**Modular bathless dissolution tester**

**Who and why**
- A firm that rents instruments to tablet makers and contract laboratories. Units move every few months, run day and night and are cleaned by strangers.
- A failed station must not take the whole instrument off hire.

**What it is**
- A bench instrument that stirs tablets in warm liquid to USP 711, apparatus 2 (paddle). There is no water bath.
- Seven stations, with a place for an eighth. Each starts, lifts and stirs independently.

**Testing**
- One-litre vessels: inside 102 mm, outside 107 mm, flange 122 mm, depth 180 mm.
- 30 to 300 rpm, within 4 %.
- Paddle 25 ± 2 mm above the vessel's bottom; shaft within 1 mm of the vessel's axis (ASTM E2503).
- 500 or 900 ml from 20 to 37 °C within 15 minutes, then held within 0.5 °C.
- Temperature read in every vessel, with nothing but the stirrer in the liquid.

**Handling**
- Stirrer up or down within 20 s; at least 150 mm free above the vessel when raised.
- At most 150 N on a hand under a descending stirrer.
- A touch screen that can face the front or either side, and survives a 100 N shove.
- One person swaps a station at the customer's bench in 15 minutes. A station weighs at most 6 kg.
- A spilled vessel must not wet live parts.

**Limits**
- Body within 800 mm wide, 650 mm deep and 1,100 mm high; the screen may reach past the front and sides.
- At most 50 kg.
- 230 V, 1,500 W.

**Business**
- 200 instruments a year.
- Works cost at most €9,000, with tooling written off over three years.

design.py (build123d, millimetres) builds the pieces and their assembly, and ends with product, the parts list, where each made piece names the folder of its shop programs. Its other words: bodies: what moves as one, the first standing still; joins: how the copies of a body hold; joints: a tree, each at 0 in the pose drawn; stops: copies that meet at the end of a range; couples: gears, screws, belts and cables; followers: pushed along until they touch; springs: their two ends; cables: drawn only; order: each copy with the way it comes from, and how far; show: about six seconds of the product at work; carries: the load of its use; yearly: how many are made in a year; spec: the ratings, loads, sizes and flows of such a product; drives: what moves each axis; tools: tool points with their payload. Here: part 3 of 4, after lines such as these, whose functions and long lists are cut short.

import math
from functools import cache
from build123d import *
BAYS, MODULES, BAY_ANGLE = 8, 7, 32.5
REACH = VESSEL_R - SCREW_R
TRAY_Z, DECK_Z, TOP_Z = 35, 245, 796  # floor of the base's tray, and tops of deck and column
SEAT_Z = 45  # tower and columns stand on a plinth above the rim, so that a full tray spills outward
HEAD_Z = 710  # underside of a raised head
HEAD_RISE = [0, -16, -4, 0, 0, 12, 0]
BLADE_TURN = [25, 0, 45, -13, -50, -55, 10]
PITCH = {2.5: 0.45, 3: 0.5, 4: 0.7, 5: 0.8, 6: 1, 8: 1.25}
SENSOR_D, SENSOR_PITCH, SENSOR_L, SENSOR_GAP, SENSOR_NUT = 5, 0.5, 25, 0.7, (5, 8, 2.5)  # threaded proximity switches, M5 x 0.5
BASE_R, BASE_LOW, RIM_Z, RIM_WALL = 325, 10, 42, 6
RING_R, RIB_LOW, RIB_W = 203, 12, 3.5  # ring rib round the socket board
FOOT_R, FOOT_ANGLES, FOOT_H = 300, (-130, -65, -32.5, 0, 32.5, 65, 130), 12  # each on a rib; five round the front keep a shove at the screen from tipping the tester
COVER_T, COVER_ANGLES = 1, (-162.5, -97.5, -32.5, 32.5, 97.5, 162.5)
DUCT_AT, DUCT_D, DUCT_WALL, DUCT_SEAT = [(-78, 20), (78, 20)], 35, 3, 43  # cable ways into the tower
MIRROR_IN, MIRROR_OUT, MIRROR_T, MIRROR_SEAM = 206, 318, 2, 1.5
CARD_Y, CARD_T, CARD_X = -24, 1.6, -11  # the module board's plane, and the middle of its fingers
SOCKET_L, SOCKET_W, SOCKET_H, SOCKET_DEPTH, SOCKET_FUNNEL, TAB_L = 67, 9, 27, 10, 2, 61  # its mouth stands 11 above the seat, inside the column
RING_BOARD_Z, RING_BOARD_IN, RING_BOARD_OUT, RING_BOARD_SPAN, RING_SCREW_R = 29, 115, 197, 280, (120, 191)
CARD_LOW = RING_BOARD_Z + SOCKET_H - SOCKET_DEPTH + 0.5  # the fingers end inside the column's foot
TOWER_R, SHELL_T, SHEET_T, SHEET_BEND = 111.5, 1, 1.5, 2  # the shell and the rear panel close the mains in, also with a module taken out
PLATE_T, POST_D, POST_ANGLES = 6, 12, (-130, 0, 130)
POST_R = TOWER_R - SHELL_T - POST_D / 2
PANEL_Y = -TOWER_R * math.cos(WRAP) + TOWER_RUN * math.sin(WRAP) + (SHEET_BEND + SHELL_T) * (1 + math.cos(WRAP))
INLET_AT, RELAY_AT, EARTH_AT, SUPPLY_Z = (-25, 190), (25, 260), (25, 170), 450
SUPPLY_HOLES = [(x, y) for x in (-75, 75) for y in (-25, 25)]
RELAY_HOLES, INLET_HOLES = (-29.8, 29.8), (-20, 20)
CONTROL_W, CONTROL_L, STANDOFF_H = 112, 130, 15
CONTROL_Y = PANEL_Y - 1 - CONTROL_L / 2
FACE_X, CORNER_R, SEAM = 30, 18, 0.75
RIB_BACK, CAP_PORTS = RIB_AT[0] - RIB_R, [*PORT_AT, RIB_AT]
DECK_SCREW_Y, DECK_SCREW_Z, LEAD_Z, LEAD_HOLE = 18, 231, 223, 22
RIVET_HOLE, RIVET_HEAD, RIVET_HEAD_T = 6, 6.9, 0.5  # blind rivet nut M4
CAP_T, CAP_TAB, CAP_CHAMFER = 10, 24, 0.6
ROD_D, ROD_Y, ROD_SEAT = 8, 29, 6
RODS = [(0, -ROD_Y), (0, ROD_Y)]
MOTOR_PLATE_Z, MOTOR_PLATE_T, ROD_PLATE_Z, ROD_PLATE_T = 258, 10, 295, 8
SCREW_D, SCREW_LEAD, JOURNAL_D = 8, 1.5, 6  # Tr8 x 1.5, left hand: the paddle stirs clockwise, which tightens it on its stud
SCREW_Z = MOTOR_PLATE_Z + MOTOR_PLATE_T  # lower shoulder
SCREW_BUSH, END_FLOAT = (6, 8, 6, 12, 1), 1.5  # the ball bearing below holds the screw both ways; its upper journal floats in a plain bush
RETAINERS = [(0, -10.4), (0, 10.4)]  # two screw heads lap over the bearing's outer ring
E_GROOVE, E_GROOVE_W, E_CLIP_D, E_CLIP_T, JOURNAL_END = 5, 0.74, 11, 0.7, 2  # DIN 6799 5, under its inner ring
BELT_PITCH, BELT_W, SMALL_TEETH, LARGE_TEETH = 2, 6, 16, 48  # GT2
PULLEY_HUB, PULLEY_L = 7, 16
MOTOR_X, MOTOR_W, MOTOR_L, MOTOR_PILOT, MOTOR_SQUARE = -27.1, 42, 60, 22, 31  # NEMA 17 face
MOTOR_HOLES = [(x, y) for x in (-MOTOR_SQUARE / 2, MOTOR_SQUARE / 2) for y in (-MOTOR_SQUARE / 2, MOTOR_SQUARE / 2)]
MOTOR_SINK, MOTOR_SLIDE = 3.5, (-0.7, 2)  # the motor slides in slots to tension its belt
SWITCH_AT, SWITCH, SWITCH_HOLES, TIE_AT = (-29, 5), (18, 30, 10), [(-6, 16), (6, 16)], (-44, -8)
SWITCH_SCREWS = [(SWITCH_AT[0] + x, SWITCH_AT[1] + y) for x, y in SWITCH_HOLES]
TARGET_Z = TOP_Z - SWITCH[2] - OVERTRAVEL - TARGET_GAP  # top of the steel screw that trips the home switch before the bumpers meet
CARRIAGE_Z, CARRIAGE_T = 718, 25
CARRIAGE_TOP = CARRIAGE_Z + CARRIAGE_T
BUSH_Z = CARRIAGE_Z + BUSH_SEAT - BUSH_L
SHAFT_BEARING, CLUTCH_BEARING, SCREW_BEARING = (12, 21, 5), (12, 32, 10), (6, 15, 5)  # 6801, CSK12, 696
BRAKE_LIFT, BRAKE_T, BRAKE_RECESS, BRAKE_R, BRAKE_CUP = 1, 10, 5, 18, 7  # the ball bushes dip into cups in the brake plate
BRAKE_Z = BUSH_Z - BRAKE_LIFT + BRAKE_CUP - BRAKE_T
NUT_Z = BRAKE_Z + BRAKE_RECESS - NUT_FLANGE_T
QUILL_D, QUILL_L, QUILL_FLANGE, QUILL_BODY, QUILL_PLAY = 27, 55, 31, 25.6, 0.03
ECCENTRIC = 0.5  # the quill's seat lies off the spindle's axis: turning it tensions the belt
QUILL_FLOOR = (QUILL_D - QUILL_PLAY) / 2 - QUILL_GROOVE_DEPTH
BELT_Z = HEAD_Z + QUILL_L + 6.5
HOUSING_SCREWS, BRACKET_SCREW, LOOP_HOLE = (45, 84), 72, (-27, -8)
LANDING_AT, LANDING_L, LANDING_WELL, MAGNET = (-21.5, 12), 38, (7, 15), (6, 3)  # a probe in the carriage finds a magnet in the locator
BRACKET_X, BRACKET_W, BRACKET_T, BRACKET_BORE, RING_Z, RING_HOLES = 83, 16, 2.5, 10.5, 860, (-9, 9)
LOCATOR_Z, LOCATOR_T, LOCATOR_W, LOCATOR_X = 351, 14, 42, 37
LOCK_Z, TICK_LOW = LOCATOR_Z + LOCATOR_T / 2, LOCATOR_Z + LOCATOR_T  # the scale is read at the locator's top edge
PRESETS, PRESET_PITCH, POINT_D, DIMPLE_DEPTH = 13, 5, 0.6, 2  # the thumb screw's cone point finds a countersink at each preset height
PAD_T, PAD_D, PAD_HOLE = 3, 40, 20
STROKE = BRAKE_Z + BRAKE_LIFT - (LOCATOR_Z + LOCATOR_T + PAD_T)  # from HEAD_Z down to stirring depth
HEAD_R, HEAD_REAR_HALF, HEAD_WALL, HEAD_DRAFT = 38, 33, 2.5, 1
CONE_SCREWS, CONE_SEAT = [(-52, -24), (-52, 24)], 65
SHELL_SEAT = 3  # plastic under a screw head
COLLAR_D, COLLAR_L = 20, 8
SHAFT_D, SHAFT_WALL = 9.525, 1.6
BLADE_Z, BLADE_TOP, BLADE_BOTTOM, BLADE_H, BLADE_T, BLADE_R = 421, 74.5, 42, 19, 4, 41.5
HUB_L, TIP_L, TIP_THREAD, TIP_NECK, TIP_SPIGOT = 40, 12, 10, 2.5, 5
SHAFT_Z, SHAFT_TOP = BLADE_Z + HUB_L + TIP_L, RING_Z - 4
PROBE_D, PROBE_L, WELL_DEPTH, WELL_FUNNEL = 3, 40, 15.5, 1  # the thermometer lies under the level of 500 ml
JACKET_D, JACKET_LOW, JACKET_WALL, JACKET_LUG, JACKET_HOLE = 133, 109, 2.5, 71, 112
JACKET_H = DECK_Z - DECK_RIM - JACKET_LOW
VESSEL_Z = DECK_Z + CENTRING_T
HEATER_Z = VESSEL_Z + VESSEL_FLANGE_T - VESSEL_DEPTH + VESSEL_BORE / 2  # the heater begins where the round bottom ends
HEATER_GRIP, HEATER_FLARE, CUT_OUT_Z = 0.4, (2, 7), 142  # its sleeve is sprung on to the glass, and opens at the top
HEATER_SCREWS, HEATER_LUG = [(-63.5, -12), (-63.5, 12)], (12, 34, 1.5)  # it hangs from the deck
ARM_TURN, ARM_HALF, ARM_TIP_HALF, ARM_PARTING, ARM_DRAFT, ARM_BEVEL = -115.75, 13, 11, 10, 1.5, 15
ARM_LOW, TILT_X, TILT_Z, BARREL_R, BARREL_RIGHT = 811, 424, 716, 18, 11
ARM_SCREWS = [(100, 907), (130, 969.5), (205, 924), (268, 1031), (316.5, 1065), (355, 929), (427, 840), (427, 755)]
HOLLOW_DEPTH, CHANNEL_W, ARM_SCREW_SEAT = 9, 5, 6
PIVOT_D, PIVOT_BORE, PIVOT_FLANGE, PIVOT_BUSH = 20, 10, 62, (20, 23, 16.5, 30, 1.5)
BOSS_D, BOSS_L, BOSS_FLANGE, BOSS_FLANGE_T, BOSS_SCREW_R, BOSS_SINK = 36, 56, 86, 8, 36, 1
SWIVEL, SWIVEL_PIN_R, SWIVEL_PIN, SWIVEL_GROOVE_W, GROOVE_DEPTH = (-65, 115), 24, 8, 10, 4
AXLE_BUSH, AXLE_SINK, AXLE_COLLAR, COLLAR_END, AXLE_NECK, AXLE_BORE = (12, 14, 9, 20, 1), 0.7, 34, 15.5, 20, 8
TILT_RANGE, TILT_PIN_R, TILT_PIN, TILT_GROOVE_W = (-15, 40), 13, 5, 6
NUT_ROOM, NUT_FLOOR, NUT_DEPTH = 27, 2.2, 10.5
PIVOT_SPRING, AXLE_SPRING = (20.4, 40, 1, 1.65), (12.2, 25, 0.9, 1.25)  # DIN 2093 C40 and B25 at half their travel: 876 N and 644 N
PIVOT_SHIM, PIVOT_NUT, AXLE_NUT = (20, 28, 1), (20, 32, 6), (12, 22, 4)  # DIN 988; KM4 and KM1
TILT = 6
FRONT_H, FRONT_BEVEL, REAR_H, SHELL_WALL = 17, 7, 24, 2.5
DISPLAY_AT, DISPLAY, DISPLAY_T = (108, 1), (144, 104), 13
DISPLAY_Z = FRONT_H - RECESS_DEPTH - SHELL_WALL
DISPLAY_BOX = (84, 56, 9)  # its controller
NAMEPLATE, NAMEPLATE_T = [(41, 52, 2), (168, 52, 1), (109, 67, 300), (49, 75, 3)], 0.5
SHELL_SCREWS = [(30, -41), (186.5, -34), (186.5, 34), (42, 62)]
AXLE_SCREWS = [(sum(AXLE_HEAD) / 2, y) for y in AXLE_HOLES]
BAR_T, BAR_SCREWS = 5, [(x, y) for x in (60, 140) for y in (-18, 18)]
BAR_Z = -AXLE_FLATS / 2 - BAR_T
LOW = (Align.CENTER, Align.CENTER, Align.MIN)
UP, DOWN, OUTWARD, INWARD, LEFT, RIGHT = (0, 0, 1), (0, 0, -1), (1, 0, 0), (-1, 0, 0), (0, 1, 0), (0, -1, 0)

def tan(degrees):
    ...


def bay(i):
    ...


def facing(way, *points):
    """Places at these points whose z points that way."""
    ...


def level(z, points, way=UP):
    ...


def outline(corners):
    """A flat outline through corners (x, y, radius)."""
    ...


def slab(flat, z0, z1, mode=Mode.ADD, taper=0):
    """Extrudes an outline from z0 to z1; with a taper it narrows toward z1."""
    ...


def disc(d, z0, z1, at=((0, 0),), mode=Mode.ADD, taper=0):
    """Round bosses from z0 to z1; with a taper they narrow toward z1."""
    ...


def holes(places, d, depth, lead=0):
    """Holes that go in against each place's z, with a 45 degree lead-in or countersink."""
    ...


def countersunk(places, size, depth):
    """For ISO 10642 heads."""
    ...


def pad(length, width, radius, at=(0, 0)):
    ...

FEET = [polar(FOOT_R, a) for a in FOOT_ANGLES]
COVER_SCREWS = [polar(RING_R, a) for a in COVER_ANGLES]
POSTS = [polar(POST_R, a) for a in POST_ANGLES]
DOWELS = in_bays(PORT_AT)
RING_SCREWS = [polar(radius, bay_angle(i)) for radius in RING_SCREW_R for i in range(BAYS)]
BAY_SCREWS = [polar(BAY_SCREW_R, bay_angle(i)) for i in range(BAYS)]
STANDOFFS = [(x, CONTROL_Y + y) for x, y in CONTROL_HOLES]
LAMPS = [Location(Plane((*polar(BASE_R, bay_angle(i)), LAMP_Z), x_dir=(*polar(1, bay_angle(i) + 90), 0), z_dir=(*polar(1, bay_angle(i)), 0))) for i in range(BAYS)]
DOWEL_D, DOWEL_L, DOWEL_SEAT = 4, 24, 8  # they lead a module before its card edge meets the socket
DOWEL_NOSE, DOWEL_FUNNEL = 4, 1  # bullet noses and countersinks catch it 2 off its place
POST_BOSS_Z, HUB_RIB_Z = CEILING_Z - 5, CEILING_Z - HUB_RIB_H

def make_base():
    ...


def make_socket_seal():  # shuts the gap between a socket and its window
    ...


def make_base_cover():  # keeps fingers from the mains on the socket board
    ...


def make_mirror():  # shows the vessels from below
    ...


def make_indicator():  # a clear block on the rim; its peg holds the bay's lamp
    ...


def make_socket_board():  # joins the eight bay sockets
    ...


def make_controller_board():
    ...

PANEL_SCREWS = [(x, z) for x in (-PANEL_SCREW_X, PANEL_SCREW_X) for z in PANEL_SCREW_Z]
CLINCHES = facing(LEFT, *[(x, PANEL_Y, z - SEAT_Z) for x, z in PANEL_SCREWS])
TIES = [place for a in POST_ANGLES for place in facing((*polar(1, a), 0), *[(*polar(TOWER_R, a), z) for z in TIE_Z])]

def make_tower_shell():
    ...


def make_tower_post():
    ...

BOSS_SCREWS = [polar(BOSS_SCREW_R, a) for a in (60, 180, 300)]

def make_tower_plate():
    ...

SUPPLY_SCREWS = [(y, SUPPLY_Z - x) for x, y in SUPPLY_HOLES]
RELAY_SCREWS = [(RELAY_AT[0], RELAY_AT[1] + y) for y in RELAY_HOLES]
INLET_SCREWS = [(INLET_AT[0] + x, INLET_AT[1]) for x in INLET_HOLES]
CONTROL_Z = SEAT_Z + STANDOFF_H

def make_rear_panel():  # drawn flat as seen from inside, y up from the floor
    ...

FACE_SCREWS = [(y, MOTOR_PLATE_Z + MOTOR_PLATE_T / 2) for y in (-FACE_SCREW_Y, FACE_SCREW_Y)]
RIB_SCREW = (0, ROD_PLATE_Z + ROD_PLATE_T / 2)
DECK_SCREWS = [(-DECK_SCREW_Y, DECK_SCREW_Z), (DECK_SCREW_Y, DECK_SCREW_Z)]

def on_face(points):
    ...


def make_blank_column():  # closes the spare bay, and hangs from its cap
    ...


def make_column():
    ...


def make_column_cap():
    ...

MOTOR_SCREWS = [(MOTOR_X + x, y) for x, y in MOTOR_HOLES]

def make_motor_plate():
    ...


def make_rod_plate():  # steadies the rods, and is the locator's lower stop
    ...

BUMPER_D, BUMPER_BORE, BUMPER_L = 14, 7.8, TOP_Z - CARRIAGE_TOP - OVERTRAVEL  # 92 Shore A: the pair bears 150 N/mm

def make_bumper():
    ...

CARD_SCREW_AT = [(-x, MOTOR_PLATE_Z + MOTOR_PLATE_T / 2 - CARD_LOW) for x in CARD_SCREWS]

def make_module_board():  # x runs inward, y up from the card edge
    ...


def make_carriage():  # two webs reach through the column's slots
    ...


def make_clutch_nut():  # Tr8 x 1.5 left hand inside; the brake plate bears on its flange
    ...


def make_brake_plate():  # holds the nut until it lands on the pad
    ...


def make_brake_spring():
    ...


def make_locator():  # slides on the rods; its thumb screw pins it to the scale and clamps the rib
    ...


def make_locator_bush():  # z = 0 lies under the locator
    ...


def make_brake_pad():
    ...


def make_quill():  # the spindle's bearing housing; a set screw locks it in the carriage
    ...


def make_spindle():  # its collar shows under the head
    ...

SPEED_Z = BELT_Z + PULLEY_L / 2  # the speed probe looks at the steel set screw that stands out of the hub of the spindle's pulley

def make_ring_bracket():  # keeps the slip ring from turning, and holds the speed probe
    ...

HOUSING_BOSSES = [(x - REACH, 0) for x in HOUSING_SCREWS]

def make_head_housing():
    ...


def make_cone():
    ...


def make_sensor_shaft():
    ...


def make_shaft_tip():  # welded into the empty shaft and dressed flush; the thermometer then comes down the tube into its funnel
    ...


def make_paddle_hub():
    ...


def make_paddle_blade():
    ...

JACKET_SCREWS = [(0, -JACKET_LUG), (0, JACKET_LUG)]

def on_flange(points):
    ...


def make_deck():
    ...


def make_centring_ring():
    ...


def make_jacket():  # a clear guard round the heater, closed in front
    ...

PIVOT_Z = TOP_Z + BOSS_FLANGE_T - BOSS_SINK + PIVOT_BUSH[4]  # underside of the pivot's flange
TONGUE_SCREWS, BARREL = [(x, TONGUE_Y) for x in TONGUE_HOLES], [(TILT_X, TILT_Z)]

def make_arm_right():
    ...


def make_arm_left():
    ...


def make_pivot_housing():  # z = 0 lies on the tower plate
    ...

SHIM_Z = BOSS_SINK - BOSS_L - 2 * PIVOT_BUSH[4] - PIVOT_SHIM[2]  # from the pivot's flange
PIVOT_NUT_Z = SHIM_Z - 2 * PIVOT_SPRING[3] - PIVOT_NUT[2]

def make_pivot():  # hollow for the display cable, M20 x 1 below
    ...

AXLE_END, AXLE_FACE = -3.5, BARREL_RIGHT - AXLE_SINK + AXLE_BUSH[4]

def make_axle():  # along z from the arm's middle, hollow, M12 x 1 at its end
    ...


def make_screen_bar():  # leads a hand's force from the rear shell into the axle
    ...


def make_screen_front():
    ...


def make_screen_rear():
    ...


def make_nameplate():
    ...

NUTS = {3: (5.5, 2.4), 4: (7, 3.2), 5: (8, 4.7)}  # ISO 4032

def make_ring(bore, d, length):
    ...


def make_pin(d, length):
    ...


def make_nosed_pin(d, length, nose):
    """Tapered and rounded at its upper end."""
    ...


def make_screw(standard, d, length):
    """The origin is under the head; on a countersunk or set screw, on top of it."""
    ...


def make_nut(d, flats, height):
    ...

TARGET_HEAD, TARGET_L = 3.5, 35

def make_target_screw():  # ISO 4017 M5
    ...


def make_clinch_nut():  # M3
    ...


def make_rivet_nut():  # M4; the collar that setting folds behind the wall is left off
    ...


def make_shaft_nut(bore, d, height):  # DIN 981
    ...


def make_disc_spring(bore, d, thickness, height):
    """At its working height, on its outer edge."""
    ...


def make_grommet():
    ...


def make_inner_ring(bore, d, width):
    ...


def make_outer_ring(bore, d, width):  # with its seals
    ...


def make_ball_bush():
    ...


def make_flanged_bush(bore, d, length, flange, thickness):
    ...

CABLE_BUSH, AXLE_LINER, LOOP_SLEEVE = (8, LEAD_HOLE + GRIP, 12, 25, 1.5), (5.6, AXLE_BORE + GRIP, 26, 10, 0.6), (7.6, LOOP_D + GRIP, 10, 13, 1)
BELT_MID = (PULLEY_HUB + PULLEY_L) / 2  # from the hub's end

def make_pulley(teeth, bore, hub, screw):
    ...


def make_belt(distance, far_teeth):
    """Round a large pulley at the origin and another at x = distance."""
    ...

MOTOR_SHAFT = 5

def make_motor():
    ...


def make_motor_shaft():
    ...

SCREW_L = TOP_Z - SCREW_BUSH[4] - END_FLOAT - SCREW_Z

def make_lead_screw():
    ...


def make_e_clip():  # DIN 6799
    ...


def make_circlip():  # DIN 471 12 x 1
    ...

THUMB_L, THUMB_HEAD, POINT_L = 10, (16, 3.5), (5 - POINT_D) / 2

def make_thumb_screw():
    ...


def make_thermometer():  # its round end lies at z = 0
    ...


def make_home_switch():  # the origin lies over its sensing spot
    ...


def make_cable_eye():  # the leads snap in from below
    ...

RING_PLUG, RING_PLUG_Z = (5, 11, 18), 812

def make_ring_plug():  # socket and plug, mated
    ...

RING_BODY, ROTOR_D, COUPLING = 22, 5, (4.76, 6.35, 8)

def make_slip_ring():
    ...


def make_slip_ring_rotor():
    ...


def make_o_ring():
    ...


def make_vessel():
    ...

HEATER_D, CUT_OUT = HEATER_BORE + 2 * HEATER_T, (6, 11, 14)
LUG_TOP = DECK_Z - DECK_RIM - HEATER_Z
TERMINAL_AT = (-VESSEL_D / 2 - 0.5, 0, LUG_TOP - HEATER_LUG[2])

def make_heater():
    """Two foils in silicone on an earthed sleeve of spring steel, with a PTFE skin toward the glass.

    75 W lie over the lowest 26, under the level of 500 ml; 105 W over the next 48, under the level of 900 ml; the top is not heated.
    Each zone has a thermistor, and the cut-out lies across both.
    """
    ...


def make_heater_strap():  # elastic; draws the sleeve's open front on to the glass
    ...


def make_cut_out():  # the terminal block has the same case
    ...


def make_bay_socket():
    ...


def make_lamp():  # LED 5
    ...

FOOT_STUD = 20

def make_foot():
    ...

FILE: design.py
def make_standoff():
    with BuildPart() as standoff:
        add(make_nut(3, 5.5, STANDOFF_H))
        disc(3, -6, STANDOFF_H - 8)
    return standoff.part


SUPPLY, TERMINAL_X = (215, 115, 30), 99
TERMINALS = [9.5 * k - 49.75 for k in range(9)]  # L, N, earth, 0 V three times, 24 V three times


def make_power_supply():
    length, width, height = SUPPLY
    with BuildPart() as supply:
        Box(*SUPPLY, align=LOW)
        with Locations((length / 2, 0, height - 13)):
            Box(17, width, 13, align=(Align.MAX, Align.CENTER, Align.MIN), mode=Mode.SUBTRACT)
        disc(6.5, height - 13, height - 10, [(TERMINAL_X, y) for y in TERMINALS])
        with Locations((-8, 0, height)), GridLocations(12, 0, 14, 1):
            Box(4, width - 24, 2, mode=Mode.SUBTRACT)
        holes(level(0, SUPPLY_HOLES, DOWN), 4, 4)
    return supply.part


INLET_TABS = [(7, 18), (-7, 18), (7, 8), (-7, 8), (0, -11.5)]  # live and neutral twice, earth


def make_mains_inlet():  # IEC 60320 C14, with fuse drawer and rocker
    with BuildPart() as inlet:
        slab(pad(31, 51.5, 2), 0, 3)
        slab(pad(50, 11, 5), 0, 3)
        slab(pad(27.1, 47.1, 2.3), 0, -24)
        slab(outline([(-12.3, -22, 0), (12.3, -22, 0), (12.3, -10, 0), (7.3, -5, 0), (-7.3, -5, 0), (-12.3, -10, 0)]), 3, -13.5, Mode.SUBTRACT)
        slab(pad(23, 7, 0.5, (0, 0.5)), 3, 4)
        slab(pad(18, 12.5, 1, (0, 14)), 3, 6, taper=20)
        with Locations((-7, -15.5, -13.5), (7, -15.5, -13.5), (0, -11.5, -13.5)):
            Box(2, 4, 15, align=LOW)
        with Locations(*[(x, y, -32) for x, y in INLET_TABS]):
            Box(0.8, 4.8, 8, align=LOW)
        countersunk(level(3, [(x, 0) for x in INLET_HOLES]), 3, 3)
    return inlet.part


RELAY_FOOT, RELAY_H = 2, 26.5


def make_heater_relay():
    with BuildPart() as relay:
        slab(pad(34.5, 68.5, 6), 0, RELAY_FOOT)
        slab(pad(34.5, 52, 1), 0, RELAY_H)
        with Locations(*[(x, y, RELAY_H) for x in (-8, 8) for y in (-11, 0, 11)]):
            Box(0.8, 6.3, 8, align=LOW)
        holes(level(RELAY_FOOT, [(0, y) for y in RELAY_HOLES]), 3.8, RELAY_FOOT)
    return relay.part


def make_earth_lug():
    with BuildPart() as lug:
        disc(8.5, 0, 0.8)
        slab(pad(4, 12, 0.5, (0, 8)), 0, 0.8)
        slab(pad(5, 9, 1, (0, 11)), 0, 4)
        holes(level(0.8, [(0, 0)]), 4.3, 0.8)
    return lug.part


def make_display():
    with BuildPart() as display:
        slab(pad(*DISPLAY, 2), 0, -DISPLAY_T)
        slab(pad(*DISPLAY_BOX[:2], 1), -DISPLAY_T, -DISPLAY_T - DISPLAY_BOX[2])
    return display.part


# ================================================================ Places
FIXED = [bay(i) for i in range(MODULES)]
RAISED = [bay(i) * Pos(0, 0, HEAD_RISE[i]) for i in range(MODULES)]
STATIONS = [place * Pos(REACH, 0) for place in FIXED]
SPINDLES = [place * Pos(REACH, 0) for place in RAISED]
PADDLES = [Pos((place * Pos(0, 0, BLADE_Z)).position) * Rot(0, 0, turn) for place, turn in zip(SPINDLES, BLADE_TURN)]
ALL_BAYS = [bay(i) for i in range(BAYS)]
HERE = [Location()]
FLIP = Rot(180, 0, 0)
PANEL = Pos(0, PANEL_Y + SHEET_T, 0) * Plane.XZ.location
ARM = Rot(0, 0, ARM_TURN)
ARM_FLAT = ARM * Plane.XZ.location
SCREEN = ARM * Plane((TILT_X, 0, TILT_Z), x_dir=LEFT, z_dir=(1, 0, tan(TILT))).location
AXLE = SCREEN * Plane((0, 0, 0), x_dir=UP, z_dir=OUTWARD).location
CARD = Plane((0, CARD_Y - CARD_T / 2, CARD_LOW), x_dir=INWARD, z_dir=LEFT).location
INLET = PANEL * Pos(*INLET_AT) * Rot(0, 180, 0)
MOTOR_BELT_Z = SCREW_Z + 7.5
MOTOR_PULLEY = Pos(MOTOR_X, 0, MOTOR_BELT_Z - BELT_MID)
SCREW_PULLEY = Pos(0, 0, MOTOR_BELT_Z + BELT_MID) * FLIP
NUT_PULLEY = Pos(0, 0, BELT_Z - BELT_MID)
SPINDLE_PULLEY = Pos(REACH, 0, BELT_Z + BELT_MID) * FLIP
ROD_Z = SCREW_Z - ROD_SEAT
ROD_L = TOP_Z + ROD_SEAT - 0.5 - ROD_Z
STIR_HUB, SPEED_SCREW_L = 22, 6
SPEED_PROBE = facing(INWARD, (REACH - SHAFT_BEARING[0] / 2 - SPEED_SCREW_L - SENSOR_GAP, 0, SPEED_Z))[0]  # each probe's origin is its sensing face
LANDING_Z = LOCATOR_Z + LOCATOR_T + PAD_T + STROKE
ON_SEAT = Pos(0, 0, SEAT_Z)
EARTH_WASHER = (4.3, 8, 0.5)
LUG_Z = SHEET_T + EARTH_WASHER[2] + NUTS[4][1]
PROBE_Z = SHAFT_Z + TIP_SPIGOT - WELL_DEPTH


def copies(piece, frames, *places):
    return [frame * place * piece for frame in frames for place in places or HERE]


def heights(*zs):
    return [Pos(0, 0, z) for z in zs]


def set_screw(pulley, bore, length):
    return pulley * facing(LEFT, (0, bore / 2 + length, PULLEY_HUB / 2))[0]


def screws(name):
    return make_screw(*SCREWS[name])


SCREWS = {
    "Cover screw": ("ISO7380", 4, 8), "Socket board screw": ("ISO7045", 3, 8), "Post screw": ("ISO4762", 6, 20), "Plate screw": ("ISO7380", 6, 16),
    "Controller screw": ("ISO7045", 3, 6), "Panel screw": ("ISO7045", 3, 5), "Supply screw": ("ISO7045", 4, 5), "Relay screw": ("ISO7045", 3, 6),
    "Inlet screw": ("ISO10642", 3, 8), "Earth screw": ("ISO7380", 4, 10), "Boss screw": ("ISO10642", 5, 14), "Bay screw": ("ISO10642", 5, 16),
    "Cap screw": ("ISO10642", 4, 20), "Face screw": ("ISO7380", 4, 12), "Deck screw": ("ISO10642", 4, 16), "Jacket screw": ("ISO7045", 3, 6),
    "Motor screw": ("ISO4762", 3, 10), "Board screw": ("ISO7045", 3, 8), "Housing screw": ("ISO7045", 3, 10), "Bracket screw": ("ISO7380", 4, 10),
    "Slip ring screw": ("ISO7045", 2.5, 5), "Motor set screw": ("ISO4026", 3, 4), "Drive set screw": ("ISO4026", 4, 6), "Nut set screw": ("ISO4026", 4, 5),
    "Spindle set screw": ("ISO4026", 4, SPEED_SCREW_L), "Collar set screw": ("ISO4026", 4, 5), "Arm screw": ("ISO4762", 3, 12), "Tongue screw": ("ISO7380", 5, 12),
    "Shell screw": ("TAPPING", 2.9, 13), "Cone screw": ("TAPPING", 2.9, 9.5), "Axle screw": ("ISO10642", 4, 12), "Bar screw": ("ISO7045", 3, 8),
    "Tie screw": ("ISO7380", 4, 10), "Rib screw": ("ISO7380", 4, 16), "Switch screw": ("ISO7045", 3, 14), "Retainer screw": ("ISO7380", 4, 6),
    "Quill set screw": ("ISO4026", 4, 6), "Heater screw": ("ISO7045", 3, 5),
}

if __name__ == "__main__":
    assembly = Compound(children=[
        Location() * make_base(),  # Base-1
        *copies(make_foot(), level(FOOT_H, FEET)),  # Foot
        Pos(0, 0, RIB_LOW - COVER_T) * make_base_cover(),  # Base cover-1
        *copies(screws("Cover screw"), level(RIB_LOW - COVER_T, COVER_SCREWS, DOWN)),  # Cover screw
        *copies(make_mirror(), [Pos(MIRROR_SEAM / 2, 0, TRAY_Z), Pos(-MIRROR_SEAM / 2, 0, TRAY_Z + MIRROR_T) * Rot(0, 180, 0)]),  # Mirror
        *copies(make_indicator(), LAMPS),  # Indicator
        *copies(make_lamp(), LAMPS, Pos(0, 0, -RIM_WALL - 1)),  # Lamp
        *copies(make_nosed_pin(DOWEL_D, DOWEL_L, DOWEL_NOSE), level(SEAT_Z - DOWEL_SEAT, DOWELS)),  # Dowel
        *copies(make_grommet(), level(SEAT_Z, DUCT_AT)),  # Grommet
        Pos(0, 0, RING_BOARD_Z - CARD_T) * make_socket_board(),  # Socket board-1
        *copies(make_bay_socket(), ALL_BAYS, Pos(CARD_X, CARD_Y, RING_BOARD_Z)),  # Bay socket
        *copies(make_socket_seal(), ALL_BAYS, Pos(CARD_X, CARD_Y, SEAT_Z)),  # Socket seal
        *copies(screws("Socket board screw"), level(RING_BOARD_Z - CARD_T, RING_SCREWS, DOWN)),  # Socket board screw
        *copies(make_standoff(), level(SEAT_Z, STANDOFFS)),  # Standoff
        Pos(0, CONTROL_Y, CONTROL_Z) * make_controller_board(),  # Controller board-1
        *copies(screws("Controller screw"), level(CONTROL_Z + CARD_T, STANDOFFS)),  # Controller screw
        *copies(make_tower_post(), [Rot(0, 0, a) for a in POST_ANGLES], Pos(0, -POST_R, SEAT_Z)),  # Tower post
        *copies(screws("Post screw"), level(POST_BOSS_Z, POSTS, DOWN)),  # Post screw
        ON_SEAT * make_tower_shell(),  # Tower shell-1
        *copies(make_clinch_nut(), [ON_SEAT], *[place * Pos(0, 0, -SHELL_T) * FLIP for place in CLINCHES]),  # Clinch nut
        *copies(screws("Tie screw"), [ON_SEAT], *TIES),  # Tie screw
        Pos(0, 0, TOP_Z - PLATE_T) * make_tower_plate(),  # Tower plate-1
        *copies(screws("Plate screw"), level(TOP_Z, POSTS)),  # Plate screw
        PANEL * make_rear_panel(),  # Rear panel-1
        *copies(screws("Panel screw"), [PANEL], *level(0, PANEL_SCREWS, DOWN)),  # Panel screw
        PANEL * Pos(0, SUPPLY_Z, SHEET_T) * Rot(0, 0, -90) * make_power_supply(),  # Power supply-1
        *copies(screws("Supply screw"), [PANEL], *level(0, SUPPLY_SCREWS, DOWN)),  # Supply screw
        PANEL * Pos(*RELAY_AT, SHEET_T) * make_heater_relay(),  # Heater relay-1
        *copies(screws("Relay screw"), [PANEL], *level(0, RELAY_SCREWS, DOWN)),  # Relay screw
        *copies(make_nut(3, *NUTS[3]), [PANEL], *level(SHEET_T + RELAY_FOOT, RELAY_SCREWS)),  # Relay nut
        INLET * make_mains_inlet(),  # Mains inlet-1
        *copies(screws("Inlet screw"), [PANEL], *level(-3, INLET_SCREWS, DOWN)),  # Inlet screw
        *copies(make_nut(3, *NUTS[3]), [PANEL], *level(SHEET_T, INLET_SCREWS)),  # Inlet nut
        PANEL * Pos(*EARTH_AT) * FLIP * screws("Earth screw"),  # Earth screw-1
        PANEL * Pos(*EARTH_AT, SHEET_T) * make_ring(*EARTH_WASHER),  # Earth washer-1
        PANEL * Pos(*EARTH_AT, LUG_Z) * make_earth_lug(),  # Earth lug-1
        *copies(make_nut(4, *NUTS[4]), [PANEL * Pos(*EARTH_AT)], *heights(SHEET_T + EARTH_WASHER[2], LUG_Z + 0.8)),  # Earth nut
        *copies(make_column(), FIXED, *heights(SEAT_Z)),  # Column
        *copies(make_rivet_nut(), FIXED, *[ON_SEAT * place * Pos(0, 0, -RIVET_HEAD_T) for place in on_face(DECK_SCREWS)]),  # Rivet nut
        *copies(make_blank_column(), ALL_BAYS[MODULES:], *heights(SEAT_Z)),  # Blank column
        *copies(make_column_cap(), ALL_BAYS, *heights(TOP_Z)),  # Column cap
        *copies(screws("Cap screw"), ALL_BAYS, *level(TOP_Z + CAP_T, CAP_PORTS)),  # Cap screw
        *copies(screws("Bay screw"), level(TOP_Z + CAP_T, BAY_SCREWS)),  # Bay screw
        *copies(make_motor_plate(), FIXED, *heights(MOTOR_PLATE_Z)),  # Motor plate
        *copies(make_rod_plate(), FIXED, *heights(ROD_PLATE_Z)),  # Rod plate
        *copies(screws("Face screw"), FIXED, *[ON_SEAT * place for place in on_face(FACE_SCREWS)]),  # Face screw
        *copies(screws("Rib screw"), FIXED, ON_SEAT * on_face([RIB_SCREW])[0]),  # Rib screw
        *copies(make_pin(ROD_D, ROD_L), FIXED, *level(ROD_Z, RODS)),  # Guide rod
        *copies(make_bumper(), FIXED, *level(TOP_Z - BUMPER_L, RODS)),  # Bumper
        *copies(make_home_switch(), FIXED, Pos(*SWITCH_AT, TOP_Z)),  # Home switch
        *copies(screws("Switch screw"), FIXED, *level(TOP_Z - SWITCH[2], SWITCH_SCREWS, DOWN)),  # Switch screw
        *copies(make_cable_eye(), FIXED, Pos(*TIE_AT, TOP_Z)),  # Cable eye
        *copies(make_module_board(), FIXED, CARD),  # Module board
        *copies(screws("Board screw"), FIXED, *[CARD * place for place in level(0, CARD_SCREW_AT, DOWN)]),  # Board screw
        *copies(make_motor(), FIXED, Pos(MOTOR_X, 0, MOTOR_PLATE_Z)),  # Motor
        *copies(screws("Motor screw"), FIXED, *level(SCREW_Z - MOTOR_SINK, MOTOR_SCREWS)),  # Motor screw
        *copies(make_motor_shaft(), FIXED, Pos(MOTOR_X, 0, MOTOR_PLATE_Z - 39)),  # Motor shaft
        *copies(make_pulley(SMALL_TEETH, MOTOR_SHAFT, 13, 3), FIXED, MOTOR_PULLEY),  # Motor pulley
        *copies(screws("Motor set screw"), FIXED, set_screw(MOTOR_PULLEY, MOTOR_SHAFT, 4)),  # Motor set screw
        *copies(make_belt(MOTOR_X, SMALL_TEETH), FIXED, *heights(MOTOR_BELT_Z)),  # Motor belt
        *copies(make_lead_screw(), FIXED, *heights(SCREW_Z)),  # Lead screw
        *copies(make_pulley(LARGE_TEETH, SCREW_D, 20, 4), FIXED, SCREW_PULLEY),  # Drive pulley
        *copies(screws("Drive set screw"), FIXED, set_screw(SCREW_PULLEY, SCREW_D, 6)),  # Drive set screw
        *copies(make_outer_ring(*SCREW_BEARING), FIXED, *heights(SCREW_Z - SCREW_BEARING[2])),  # Screw bearing outer
        *copies(make_inner_ring(*SCREW_BEARING), FIXED, *heights(SCREW_Z - SCREW_BEARING[2])),  # Screw bearing inner
        *copies(make_flanged_bush(*SCREW_BUSH), FIXED, Pos(0, 0, TOP_Z) * FLIP),  # Screw bush
        *copies(make_e_clip(), FIXED, *heights(SCREW_Z - SCREW_BEARING[2] - E_GROOVE_W / 2 - E_CLIP_T / 2)),  # Screw clip
        *copies(screws("Retainer screw"), FIXED, *level(SCREW_Z, RETAINERS)),  # Retainer screw
        *copies(make_locator(), FIXED, *heights(LOCATOR_Z)),  # Locator
        *copies(make_locator_bush(), FIXED, *level(LOCATOR_Z, RODS)),  # Locator bush
        *copies(make_pin(*MAGNET), FIXED, Pos(*LANDING_AT, LOCATOR_Z + LOCATOR_T - MAGNET[1])),  # Magnet
        *copies(make_brake_pad(), FIXED, *heights(LOCATOR_Z + LOCATOR_T)),  # Brake pad
        *copies(make_thumb_screw(), FIXED, *facing(OUTWARD, (FACE_X - DIMPLE_DEPTH + THUMB_L, 0, LOCK_Z))),  # Thumb screw
        *copies(make_carriage(), RAISED, *heights(CARRIAGE_Z)),  # Carriage
        *copies(make_ball_bush(), RAISED, *level(BUSH_Z, RODS)),  # Ball bush
        *copies(make_target_screw(), RAISED, Pos(*SWITCH_AT, TARGET_Z - TARGET_HEAD)),  # Target screw
        *copies(make_nut(5, *NUTS[5]), RAISED, Pos(*SWITCH_AT, CARRIAGE_TOP)),  # Target nut
        *copies(make_flanged_bush(*LOOP_SLEEVE), RAISED, *level(CARRIAGE_Z, [LOOP_HOLE], DOWN)),  # Loop sleeve
        *copies(make_pin(SENSOR_D, LANDING_L), RAISED, Pos(*LANDING_AT, LANDING_Z)),  # Landing probe
        *copies(make_nut(*SENSOR_NUT), RAISED, *level(CARRIAGE_Z, [LANDING_AT], DOWN)),  # Landing nut
        *copies(make_outer_ring(*SHAFT_BEARING), RAISED, *heights(CARRIAGE_Z)),  # Nut bearing outer
        *copies(make_inner_ring(*SHAFT_BEARING), RAISED, *heights(CARRIAGE_Z)),  # Nut bearing inner
        *copies(make_outer_ring(*CLUTCH_BEARING), RAISED, *heights(CARRIAGE_TOP - CLUTCH_BEARING[2])),  # Sprag bearing outer
        *copies(make_inner_ring(*CLUTCH_BEARING), RAISED, *heights(CARRIAGE_TOP - CLUTCH_BEARING[2])),  # Sprag bearing inner
        *copies(make_clutch_nut(), RAISED, *heights(NUT_Z)),  # Clutch nut
        *copies(make_circlip(), RAISED, *heights(CARRIAGE_TOP + 0.05)),  # Nut circlip
        *copies(stir_pulley := make_pulley(LARGE_TEETH, SHAFT_BEARING[0], STIR_HUB, 4), RAISED, NUT_PULLEY),  # Nut pulley
        *copies(screws("Nut set screw"), RAISED, set_screw(NUT_PULLEY, SHAFT_BEARING[0], 5)),  # Nut set screw
        *copies(make_brake_plate(), RAISED, *heights(BRAKE_Z)),  # Brake plate
        *copies(make_brake_spring(), RAISED, *level(BRAKE_Z + BRAKE_T, RODS)),  # Brake spring
        *copies(make_belt(REACH, LARGE_TEETH), RAISED, *heights(BELT_Z)),  # Stir belt
        *copies(make_quill(), SPINDLES, *heights(HEAD_Z)),  # Quill
        *copies(screws("Quill set screw"), RAISED, *facing(OUTWARD, (REACH + QUILL_FLOOR + 6, ECCENTRIC, CARRIAGE_Z + CARRIAGE_T / 2))),  # Quill set screw
        *copies(make_outer_ring(*SHAFT_BEARING), SPINDLES, *heights(HEAD_Z, HEAD_Z + QUILL_L - SHAFT_BEARING[2])),  # Spindle bearing outer

        *copies(make_inner_ring(*SHAFT_BEARING), SPINDLES, *heights(HEAD_Z, HEAD_Z + QUILL_L - SHAFT_BEARING[2])),  # Spindle bearing inner
        *copies(make_spindle(), SPINDLES, *heights(HEAD_Z)),  # Spindle
        *copies(make_circlip(), SPINDLES, *heights(HEAD_Z + QUILL_L + 0.05)),  # Spindle circlip
        *copies(stir_pulley, RAISED, SPINDLE_PULLEY),  # Spindle pulley
        *copies(screws("Spindle set screw"), RAISED, set_screw(SPINDLE_PULLEY, SHAFT_BEARING[0], SPEED_SCREW_L)),  # Spindle set screw
        *copies(screws("Collar set screw"), SPINDLES, *facing(INWARD, (-SHAFT_D / 2 - 5, 0, HEAD_Z - COLLAR_L / 2))),  # Collar set screw
        *copies(make_sensor_shaft(), SPINDLES, *heights(SHAFT_Z)),  # Sensor shaft
        *copies(make_shaft_tip(), SPINDLES, *heights(SHAFT_Z - TIP_L)),  # Shaft tip
        *copies(make_thermometer(), SPINDLES, *heights(PROBE_Z)),  # Thermometer
        *copies(make_o_ring(), SPINDLES, *heights(SHAFT_Z - TIP_L - TIP_NECK / 2)),  # Paddle seal
        *copies(make_paddle_hub(), PADDLES),  # Paddle hub
        *copies(make_paddle_blade(), PADDLES, Pos(0, BLADE_T / 2) * Rot(90, 0, 0)),  # Paddle blade
        *copies(make_ring_bracket(), RAISED, Pos(BRACKET_X, 0, CARRIAGE_TOP)),  # Ring bracket
        *copies(screws("Bracket screw"), RAISED, Pos(BRACKET_SCREW, 0, CARRIAGE_TOP + BRACKET_T)),  # Bracket screw
        *copies(make_pin(SENSOR_D, SENSOR_L), RAISED, SPEED_PROBE),  # Speed probe
        *copies(make_nut(*SENSOR_NUT), RAISED, *facing(INWARD, (BRACKET_X, 0, SPEED_Z))),  # Speed nut
        *copies(make_ring_plug(), RAISED, Pos(BRACKET_X, 0, RING_PLUG_Z)),  # Ring plug
        *copies(make_slip_ring(), SPINDLES, *heights(RING_Z)),  # Slip ring
        *copies(make_slip_ring_rotor(), SPINDLES, *heights(SHAFT_TOP - COUPLING[2])),  # Slip ring rotor
        *copies(make_ring(*COUPLING), SPINDLES, *heights(SHAFT_TOP - COUPLING[2])),  # Coupling
        *copies(screws("Slip ring screw"), SPINDLES, *level(RING_Z + 2.5, [(x, 0) for x in RING_HOLES])),  # Slip ring screw
        *copies(make_head_housing(), SPINDLES, *heights(HEAD_Z)),  # Head housing
        *copies(screws("Housing screw"), SPINDLES, *level(CARRIAGE_Z - HEAD_WALL, HOUSING_BOSSES, DOWN)),  # Housing screw
        *copies(make_cone(), SPINDLES, *heights(HEAD_Z)),  # Cone
        *copies(screws("Cone screw"), SPINDLES, *level(HEAD_Z + CONE_SEAT - SHELL_SEAT, CONE_SCREWS, DOWN)),  # Cone screw
        *copies(make_deck(), STATIONS, *heights(DECK_Z)),  # Deck
        *copies(screws("Deck screw"), STATIONS, *[Pos(0, 0, DECK_Z) * place for place in on_flange(DECK_SCREWS)]),  # Deck screw
        *copies(make_flanged_bush(*CABLE_BUSH), STATIONS, Pos(0, 0, DECK_Z) * on_flange([(0, LEAD_Z)])[0]),  # Lead bush
        *copies(make_centring_ring(), STATIONS, *heights(DECK_Z)),  # Centring ring
        *copies(make_jacket(), STATIONS, *heights(JACKET_LOW)),  # Jacket
        *copies(screws("Jacket screw"), STATIONS, *level(JACKET_LOW + JACKET_H - JACKET_WALL, JACKET_SCREWS, DOWN)),  # Jacket screw
        *copies(make_heater(), STATIONS, *heights(HEATER_Z)),  # Heater
        *copies(make_heater_strap(), STATIONS, *heights(HEATER_Z)),  # Heater strap
        *copies(make_cut_out(), STATIONS, Pos(-HEATER_D / 2, 0, CUT_OUT_Z + CUT_OUT[2])),  # Heater cut-out
        *copies(make_cut_out(), STATIONS, Pos(0, 0, HEATER_Z) * Pos(*TERMINAL_AT)),  # Heater terminal
        *copies(screws("Heater screw"), STATIONS, *level(HEATER_Z + LUG_TOP - HEATER_LUG[2], HEATER_SCREWS, DOWN)),  # Heater screw
        *copies(make_vessel(), STATIONS, *heights(VESSEL_Z)),  # Vessel
        Pos(0, 0, TOP_Z) * make_pivot_housing(),  # Pivot housing-1
        *copies(screws("Boss screw"), level(TOP_Z + BOSS_FLANGE_T, BOSS_SCREWS)),  # Boss screw
        *copies(make_flanged_bush(*PIVOT_BUSH), [Pos(0, 0, TOP_Z + BOSS_FLANGE_T - BOSS_SINK), Pos(0, 0, TOP_Z + BOSS_FLANGE_T - BOSS_L) * FLIP]),  # Pivot bush
        ARM * Pos(0, 0, PIVOT_Z) * make_pivot(),  # Pivot-1
        ARM * Pos(0, SWIVEL_PIN_R, ARM_LOW - 10) * make_pin(SWIVEL_PIN, 10),  # Swivel pin-1
        Pos(0, 0, PIVOT_Z + SHIM_Z) * make_ring(PIVOT_SHIM[0] + 0.1, *PIVOT_SHIM[1:]),  # Pivot shim-1
        *copies(make_disc_spring(*PIVOT_SPRING), heights(PIVOT_Z + SHIM_Z - PIVOT_SPRING[3]), Location(), FLIP),  # Pivot spring
        Pos(0, 0, PIVOT_Z + PIVOT_NUT_Z) * make_shaft_nut(*PIVOT_NUT),  # Pivot nut-1
        ARM_FLAT * make_arm_right(),  # Arm right-1
        ARM_FLAT * make_arm_left(),  # Arm left-1
        *copies(screws("Arm screw"), [ARM_FLAT], *level(ARM_SCREW_SEAT, ARM_SCREWS)),  # Arm screw
        *copies(screws("Tongue screw"), [ARM_FLAT], *level(ARM_HALF, TONGUE_SCREWS), *level(-ARM_HALF, TONGUE_SCREWS, DOWN)),  # Tongue screw
        AXLE * Pos(0, 0, BARREL_RIGHT - AXLE_SINK) * make_flanged_bush(*AXLE_BUSH),  # Axle bush-1
        AXLE * make_axle(),  # Axle-1
        AXLE * Pos(0, -TILT_PIN_R, COLLAR_END - 8) * make_pin(TILT_PIN, 8),  # Tilt pin-1
        AXLE * Pos(0, 0, NUT_FLOOR) * FLIP * make_disc_spring(*AXLE_SPRING),  # Axle spring-1
        AXLE * Pos(0, 0, NUT_FLOOR - AXLE_SPRING[3] - AXLE_NUT[2]) * make_shaft_nut(*AXLE_NUT),  # Axle nut-1
        AXLE * Pos(0, 0, AXLE_END) * FLIP * make_flanged_bush(*AXLE_LINER),  # Axle liner-1
        SCREEN * Pos(0, 0, BAR_Z) * make_screen_bar(),  # Screen bar-1
        SCREEN * make_screen_front(),  # Screen front-1
        SCREEN * make_screen_rear(),  # Screen rear-1
        SCREEN * Pos(*DISPLAY_AT, DISPLAY_Z) * make_display(),  # Display-1
        SCREEN * Pos(0, 0, FRONT_H - NAMEPLATE_T) * make_nameplate(),  # Nameplate-1
        *copies(screws("Shell screw"), [SCREEN], *level(-SHELL_SEAT, SHELL_SCREWS, DOWN)),  # Shell screw
        *copies(screws("Axle screw"), [SCREEN], *level(BAR_Z, AXLE_SCREWS, DOWN)),  # Axle screw
        *copies(screws("Bar screw"), [SCREEN], *level(BAR_Z - SHELL_SEAT, BAR_SCREWS, DOWN)),  # Bar screw
    ])


# ================================================================ Product
WHITE, GREY, WINE, STEEL = "#e9e9e6 paint", "#3d4042 plastic", "#6b2c36 plastic", "stainless steel"


def made(name, material, finish):
    return {name: {"folder": name.lower().replace(" ", "_"), "material": material, "finish": finish}}


def bought(name, sold_as, material=None, finish=None, grams=None, **more):
    words = {"material": material, "finish": finish, "grams": grams, **more}
    return {name: {"bought": sold_as, **{word: value for word, value in words.items() if value}}}


def thread(male, d, start, end, pitch=None):
    return {"male": male, "d": d, "pitch": pitch or PITCH[d], "from": list(start), "to": list(end)}


def pulley(name, teeth, bore, hub, screw, grams):
    hole = thread(False, screw, (0, bore / 2, PULLEY_HUB / 2), (0, hub / 2, PULLEY_HUB / 2))
    return bought(name, f"flanged toothed pulley, 2 mm pitch, {teeth} teeth, for 6 mm belt, bore {bore}, one set screw", "aluminium 6061", "aluminium", grams, threads=[hole])


def probe(name, sold_as, length, grams):
    return bought(name, sold_as, "stainless steel 303", STEEL, grams, threads=[thread(True, SENSOR_D, (0, 0, 0), (0, 0, length), SENSOR_PITCH)])


MOTOR = "brushless DC motor 42 mm, 24 V 26 W, 4000 rpm, 0.0625 N m, with Hall sensors and encoder"
SPRAG = "sprag clutch bearing CSK12, 12 x 32 x 10"  # lets the nut turn clockwise, seen from above, and holds it the other way
SLIP_RING = "capsule slip ring 12.5 mm, 4 circuits, gold contacts, flanged"
HEATER = "silicone foil heater 230 V 180 W in two zones, on an earthed spring sleeve, with strap, two thermistors and thermal cut-out"
STEEL_SWITCH = f"inductive proximity switch M5 x 0.5 x {SENSOR_L} for steel, range 1.5 mm, 24 V, PNP"
BRIGHT = ("Face screw", "Rib screw")  # A2 stainless, on the column's face
PIECES = [
    made("Base", "aluminium A356", WHITE),
    made("Base cover", "aluminium 5052-H32", "aluminium"),
    made("Mirror", "acrylic", "chrome"),
    made("Indicator", "acrylic", "clear"),
    made("Socket board", "FR4", "green plastic"),
    made("Socket seal", "rubber EPDM", "black rubber"),
    made("Controller board", "FR4", "green plastic"),
    made("Module board", "FR4", "green plastic"),
    made("Tower post", "aluminium 6061-T6", "aluminium"),
    made("Tower shell", "aluminium 5052-H32", "aluminium"),
    made("Tower plate", "aluminium 5052-H32", WHITE),
    made("Rear panel", "aluminium 5052-H32", WHITE),
    made("Column", "aluminium 6063-T6", WHITE),
    made("Blank column", "PVC", "#e9e9e6 plastic"),
    made("Column cap", "aluminium 6061-T6", WHITE),
    made("Motor plate", "aluminium 6061-T6", "aluminium"),
    made("Rod plate", "aluminium 6061-T6", "aluminium"),
    made("Bumper", "TPU", "black rubber"),
    made("Locator", "aluminium 6061-T6", "#3d4042 anodised aluminium"),
    made("Locator bush", "acetal (POM)", "black plastic"),
    made("Brake pad", "rubber NBR", "black rubber"),
    made("Carriage", "aluminium 6061-T6", "black anodised aluminium"),
    made("Clutch nut", "phosphor bronze", "bronze"),
    made("Brake plate", "phenolic laminate", "#7a4a28 plastic"),
    made("Brake spring", "stainless steel 304", STEEL),
    made("Quill", "aluminium 6061-T6", "black anodised aluminium"),
    made("Spindle", "stainless steel 303", "blackened steel"),
    made("Sensor shaft", "stainless steel 316", STEEL),
    {"Shaft tip": {**made("Shaft tip", "stainless steel 316", STEEL)["Shaft tip"], "threads": [thread(True, 6, (0, 0, -TIP_NECK), (0, 0, -TIP_THREAD))]}},
    {"Paddle hub": {**made("Paddle hub", "stainless steel 316", STEEL)["Paddle hub"], "threads": [thread(False, 6, (0, 0, HUB_L - TIP_NECK), (0, 0, HUB_L - TIP_THREAD - 2))]}},
    made("Paddle blade", "stainless steel 316", STEEL),
    made("Ring bracket", "aluminium 5052-H32", "aluminium"),
    made("Head housing", "ABS", GREY),
    made("Cone", "ABS", GREY),
    made("Deck", "aluminium A356", WHITE),
    made("Centring ring", "PBT-GF30", "white plastic"),
    made("Jacket", "PC V0", "clear"),
    made("Pivot housing", "aluminium 6061-T6", "aluminium"),
    made("Pivot", "stainless steel 303", STEEL),
    made("Arm right", "aluminium A356", WHITE),
    made("Arm left", "aluminium A356", WHITE),
    made("Axle", "stainless steel 303", STEEL),
    made("Screen bar", "aluminium 5052-H32", "aluminium"),
    made("Screen front", "PC-ABS", WINE),
    made("Screen rear", "PC-ABS", WINE),
    made("Nameplate", "PC", "white plastic"),
    *[bought(name, f"{standard} {'' if standard == 'TAPPING' else 'M'}{d}x{length}", finish=STEEL if name in BRIGHT else None) for name, (standard, d, length) in SCREWS.items()],
    *[bought(name, f"ISO4035 M{SENSOR_D}x{SENSOR_PITCH}") for name in ("Landing nut", "Speed nut")],
    bought("Screw clip", f"DIN6799 {E_GROOVE}"),
    bought("Magnet", f"MAGNET {MAGNET[0]}x{MAGNET[1]}"),
    bought("Inlet nut", "ISO4032 M3"),
    bought("Relay nut", "ISO4032 M3"),
    bought("Earth nut", "ISO4032 M4"),
    bought("Target screw", f"ISO4017 M5x{TARGET_L}"),
    bought("Target nut", "ISO4032 M5"),
    bought("Clinch nut", "CLINCH M3"),
    bought("Rivet nut", "blind rivet nut M4, reduced head, sheet 0.5-3, steel", "zinc steel", "zinc steel", 1.1, threads=[thread(False, 4, (0, 0, -5.5), (0, 0, -10))]),
    bought("Dowel", f"locating pin with bullet nose, {DOWEL_D} m6 x {DOWEL_L}", "stainless steel 303", STEEL, 2.1),
    bought("Swivel pin", f"ISO2338 {SWIVEL_PIN}x10"),
    bought("Tilt pin", f"ISO2338 {TILT_PIN}x8"),
    bought("Lamp", "LED 5"),
    bought("Paddle seal", "ORING 4.5x1.5"),
    *[bought(f"{name} bearing {ring}", f"BEARING {size}") for name, size in (("Screw", 696), ("Nut", 6801), ("Spindle", 6801)) for ring in ("outer", "inner")],
    bought("Sprag bearing outer", SPRAG, "bearing steel", "ground steel", 28),
    bought("Sprag bearing inner", SPRAG, "bearing steel", "ground steel", 12),
    bought("Ball bush", "linear ball bush 8 x 15 x 45, long, 431 N", "bearing steel", "ground steel", 31),
    bought("Guide rod", f"hardened and ground stainless shaft 8 h6 x {ROD_L}", "hardened stainless steel 440C", "ground steel", 208),
    bought("Lead screw", "lead screw Tr8 x 1.5, left hand, rolled, with 6 mm journals and a clip groove", "stainless steel 304", "rolled steel", 170, threads=[thread(True, SCREW_D, (0, 0, 25), (0, 0, SCREW_L), SCREW_LEAD)]),
    bought("Motor", MOTOR, "laminated steel", "black paint", 310, threads=[thread(False, 3, (x, y, 0), (x, y, -4.5)) for x, y in MOTOR_HOLES]),
    bought("Motor shaft", MOTOR, "steel", "ground steel", 9),
    pulley("Motor pulley", SMALL_TEETH, MOTOR_SHAFT, 13, 3, 4),
    pulley("Drive pulley", LARGE_TEETH, SCREW_D, 20, 4, 21),
    pulley("Nut pulley", LARGE_TEETH, 12, STIR_HUB, 4, 20),
    pulley("Spindle pulley", LARGE_TEETH, 12, STIR_HUB, 4, 20),
    bought("Motor belt", "timing belt round-tooth 2 mm, 6 wide, endless, 122 long, 61 teeth", "rubber", "black rubber", 1, flexible=True),
    bought("Stir belt", "timing belt round-tooth 2 mm, 6 wide, endless, 308 long, 154 teeth", "rubber", "black rubber", 2.4, flexible=True),
    *[bought(name, "shaft circlip DIN 471 12 x 1, groove 11.5 x 1.1", "spring steel", "blackened spring steel", 0.5) for name in ("Nut circlip", "Spindle circlip")],
    bought("Thumb screw", "knurled thumb screw M5 x 10 with 90 degree cone point, head 16 x 3.5", "stainless steel 303", "blackened steel", 6.7, threads=[thread(True, 5, (0, 0, 0), (0, 0, POINT_L - THUMB_L))]),
    bought("Home switch", "flat inductive proximity switch 30 x 18 x 10, range 5 mm, 24 V, PNP", "abs", "black plastic", 12),
    probe("Landing probe", f"Hall-effect proximity switch M5 x 0.5 x {LANDING_L}, range 8 mm on a 6 x 3 magnet, 24 V, PNP", LANDING_L, 4),
    probe("Speed probe", STEEL_SWITCH, SENSOR_L, 3),
    bought("Ring plug", "wire-to-wire connector, 4 ways at 2 mm, in a self-adhesive holder", "pa6", "white plastic", 1),
    bought("Cable eye", "snap-in cable eye with M4 stud", "pa6", "white plastic", 0.6, threads=[thread(True, 4, (0, 0, 0), (0, 0, 4))]),
    bought("Slip ring", SLIP_RING, "pbt", "black plastic", 7),
    bought("Slip ring rotor", SLIP_RING, "pbt", "black plastic", 2),
    bought("Coupling", "silicone tube 3/16 x 1/4 inch, 8 long", "silicone", "white rubber", 0.1),
    bought("Thermometer", f"sheathed Pt100 resistance thermometer {PROBE_D} x {PROBE_L}, class A, four wires", "stainless steel 316", STEEL, 1.5),
    bought("Vessel", "dissolution vessel, USP 711, 1 litre", "borosilicate glass", "clear", 367),
    bought("Heater", HEATER, "silicone", "#6e2117 rubber", 118),
    bought("Heater strap", HEATER, "silicone", "white rubber", 1),
    bought("Heater cut-out", HEATER, "ceramic", "white ceramic", 3),
    bought("Heater terminal", HEATER, "silicone", "white rubber", 1.5),
    bought("Bay socket", f"card-edge socket, raised to {SOCKET_H}, 15 ways at 3.96 mm, 250 V 5 A, gold contacts on both faces", "pbt", "black plastic", 17),
    bought("Foot", "levelling foot, fixed base M8 x 20, base 30, 100 kg", "zinc steel", "black plastic", 15, threads=[thread(True, 8, (0, 0, 0), (0, 0, FOOT_STUD))]),
    bought("Standoff", "brass board pillar M3 x 15, with 6 mm stud", "brass", "brass", 3, threads=[thread(True, 3, (0, 0, 0), (0, 0, -6)), thread(False, 3, (0, 0, STANDOFF_H), (0, 0, STANDOFF_H - 8))]),
    bought("Power supply", "enclosed power supply 24 V 200 W, 8.8 A, 215 x 115 x 30", "aluminium", "aluminium", 660, threads=[thread(False, 4, (x, y, 0), (x, y, 4)) for x, y in SUPPLY_HOLES]),
    bought("Mains inlet", "IEC appliance inlet with switch and fuse, C14, 10 A, screwed", "pa6", "black plastic", 30),
    bought("Heater relay", "power relay, two poles, 250 V 30 A, coil 24 V 1.7 W, flange mount, holes 59.6 apart", "pbt", "black plastic", 86),
    bought("Earth washer", "serrated lock washer DIN 6798 A 4.3", "spring steel", "zinc steel", 0.2),  # on a masked, bare patch of the panel
    bought("Earth lug", "earth ring lug M4 for three 1.5 mm2 wires", "copper", "tin", 1.5),
    bought("Display", "5.7 inch colour TFT touch display with controller, 24 V 4 W", "glass", "#3f63d0 plastic", 260),
    bought("Pivot bush", "flanged plain bush 20 x 23 x 16.5, flange 30, plastic", "filled pa6 with solid lubricant", "dark grey plastic", 3),
    bought("Axle bush", "flanged plain bush 12 x 14 x 9, flange 20, plastic", "filled pa6 with solid lubricant", "dark grey plastic", 0.8),
    bought("Screw bush", "flanged plain bush 6 x 8 x 6, flange 12, plastic", "filled pa6 with solid lubricant", "dark grey plastic", 0.3),
    bought("Pivot shim", "shim ring 20 x 28 x 1, steel, DIN 988", "steel", "bright steel", 2.4),
    bought("Pivot spring", "disc spring 40 x 20.4 x 1, 2.3 high, pressed to 1.65, 876 N", "spring steel 51CrV4", "phosphated, dark grey", 7.3),
    bought("Axle spring", "disc spring 25 x 12.2 x 0.9, 1.6 high, pressed to 1.25, 644 N", "spring steel 51CrV4", "phosphated, dark grey", 2.64),
    bought("Pivot nut", "shaft nut KM4, M20 x 1, 32 x 6", "steel", "bright steel", 19, threads=[thread(False, PIVOT_NUT[0], (0, 0, 0), (0, 0, PIVOT_NUT[2]), 1)]),
    bought("Axle nut", "shaft nut KM1, M12 x 1, 22 x 4", "steel", "bright steel", 7, threads=[thread(False, AXLE_NUT[0], (0, 0, 0), (0, 0, AXLE_NUT[2]), 1)]),
    bought("Grommet", "push-in rubber grommet with tapered bead and raised collar, hole 35, bore 28, wall 3", "rubber EPDM", "black rubber", 5.5),
    bought("Lead bush", "slit rubber cable sleeve with collar, for a 22 mm hole, 8 x 12", "rubber EPDM", "white rubber", 4.8),
    bought("Loop sleeve", "slit rubber cable sleeve with collar, for a 10 mm hole, 7.6 x 10", "rubber EPDM", "black rubber", 0.5),
    bought("Axle liner", "slit rubber cable sleeve with collar, for an 8 mm hole, 5.6 x 26", "rubber EPDM", "black rubber", 0.9),
]

# Copies of a piece in one module, where there is more than one.
PER_MODULE = {"Cap screw": 3, "Face screw": 2, "Rivet nut": 2, "Switch screw": 2, "Cone screw": 2, "Guide rod": 2, "Bumper": 2, "Board screw": 2, "Motor screw": 4, "Ball bush": 2,
              "Brake spring": 2, "Spindle bearing outer": 2, "Spindle bearing inner": 2, "Slip ring screw": 2, "Housing screw": 2, "Deck screw": 2, "Jacket screw": 2,
              "Retainer screw": 2, "Locator bush": 2, "Heater screw": 2}


def of(i, *names):
    """The copies of these pieces in module i."""
    return [f"{name}-{i * PER_MODULE.get(name, 1) + k + 1}" for name in names for k in range(PER_MODULE.get(name, 1))]


def all_of(name, count):
    return [f"{name}-{k + 1}" for k in range(count)]


def point(frame, *xyz):
    return [round(v, 3) for v in (frame * Pos(*xyz)).position]


def way(frame, direction):
    return [round(v, 6) for v in (frame * Pos(*direction)).position - frame.position]


def put(names, direction=None, travel=0, frame=Location()):
    names = [names] if isinstance(names, str) else names
    return {"put": names, "from": way(frame, direction), "travel": travel} if direction else {"put": names}
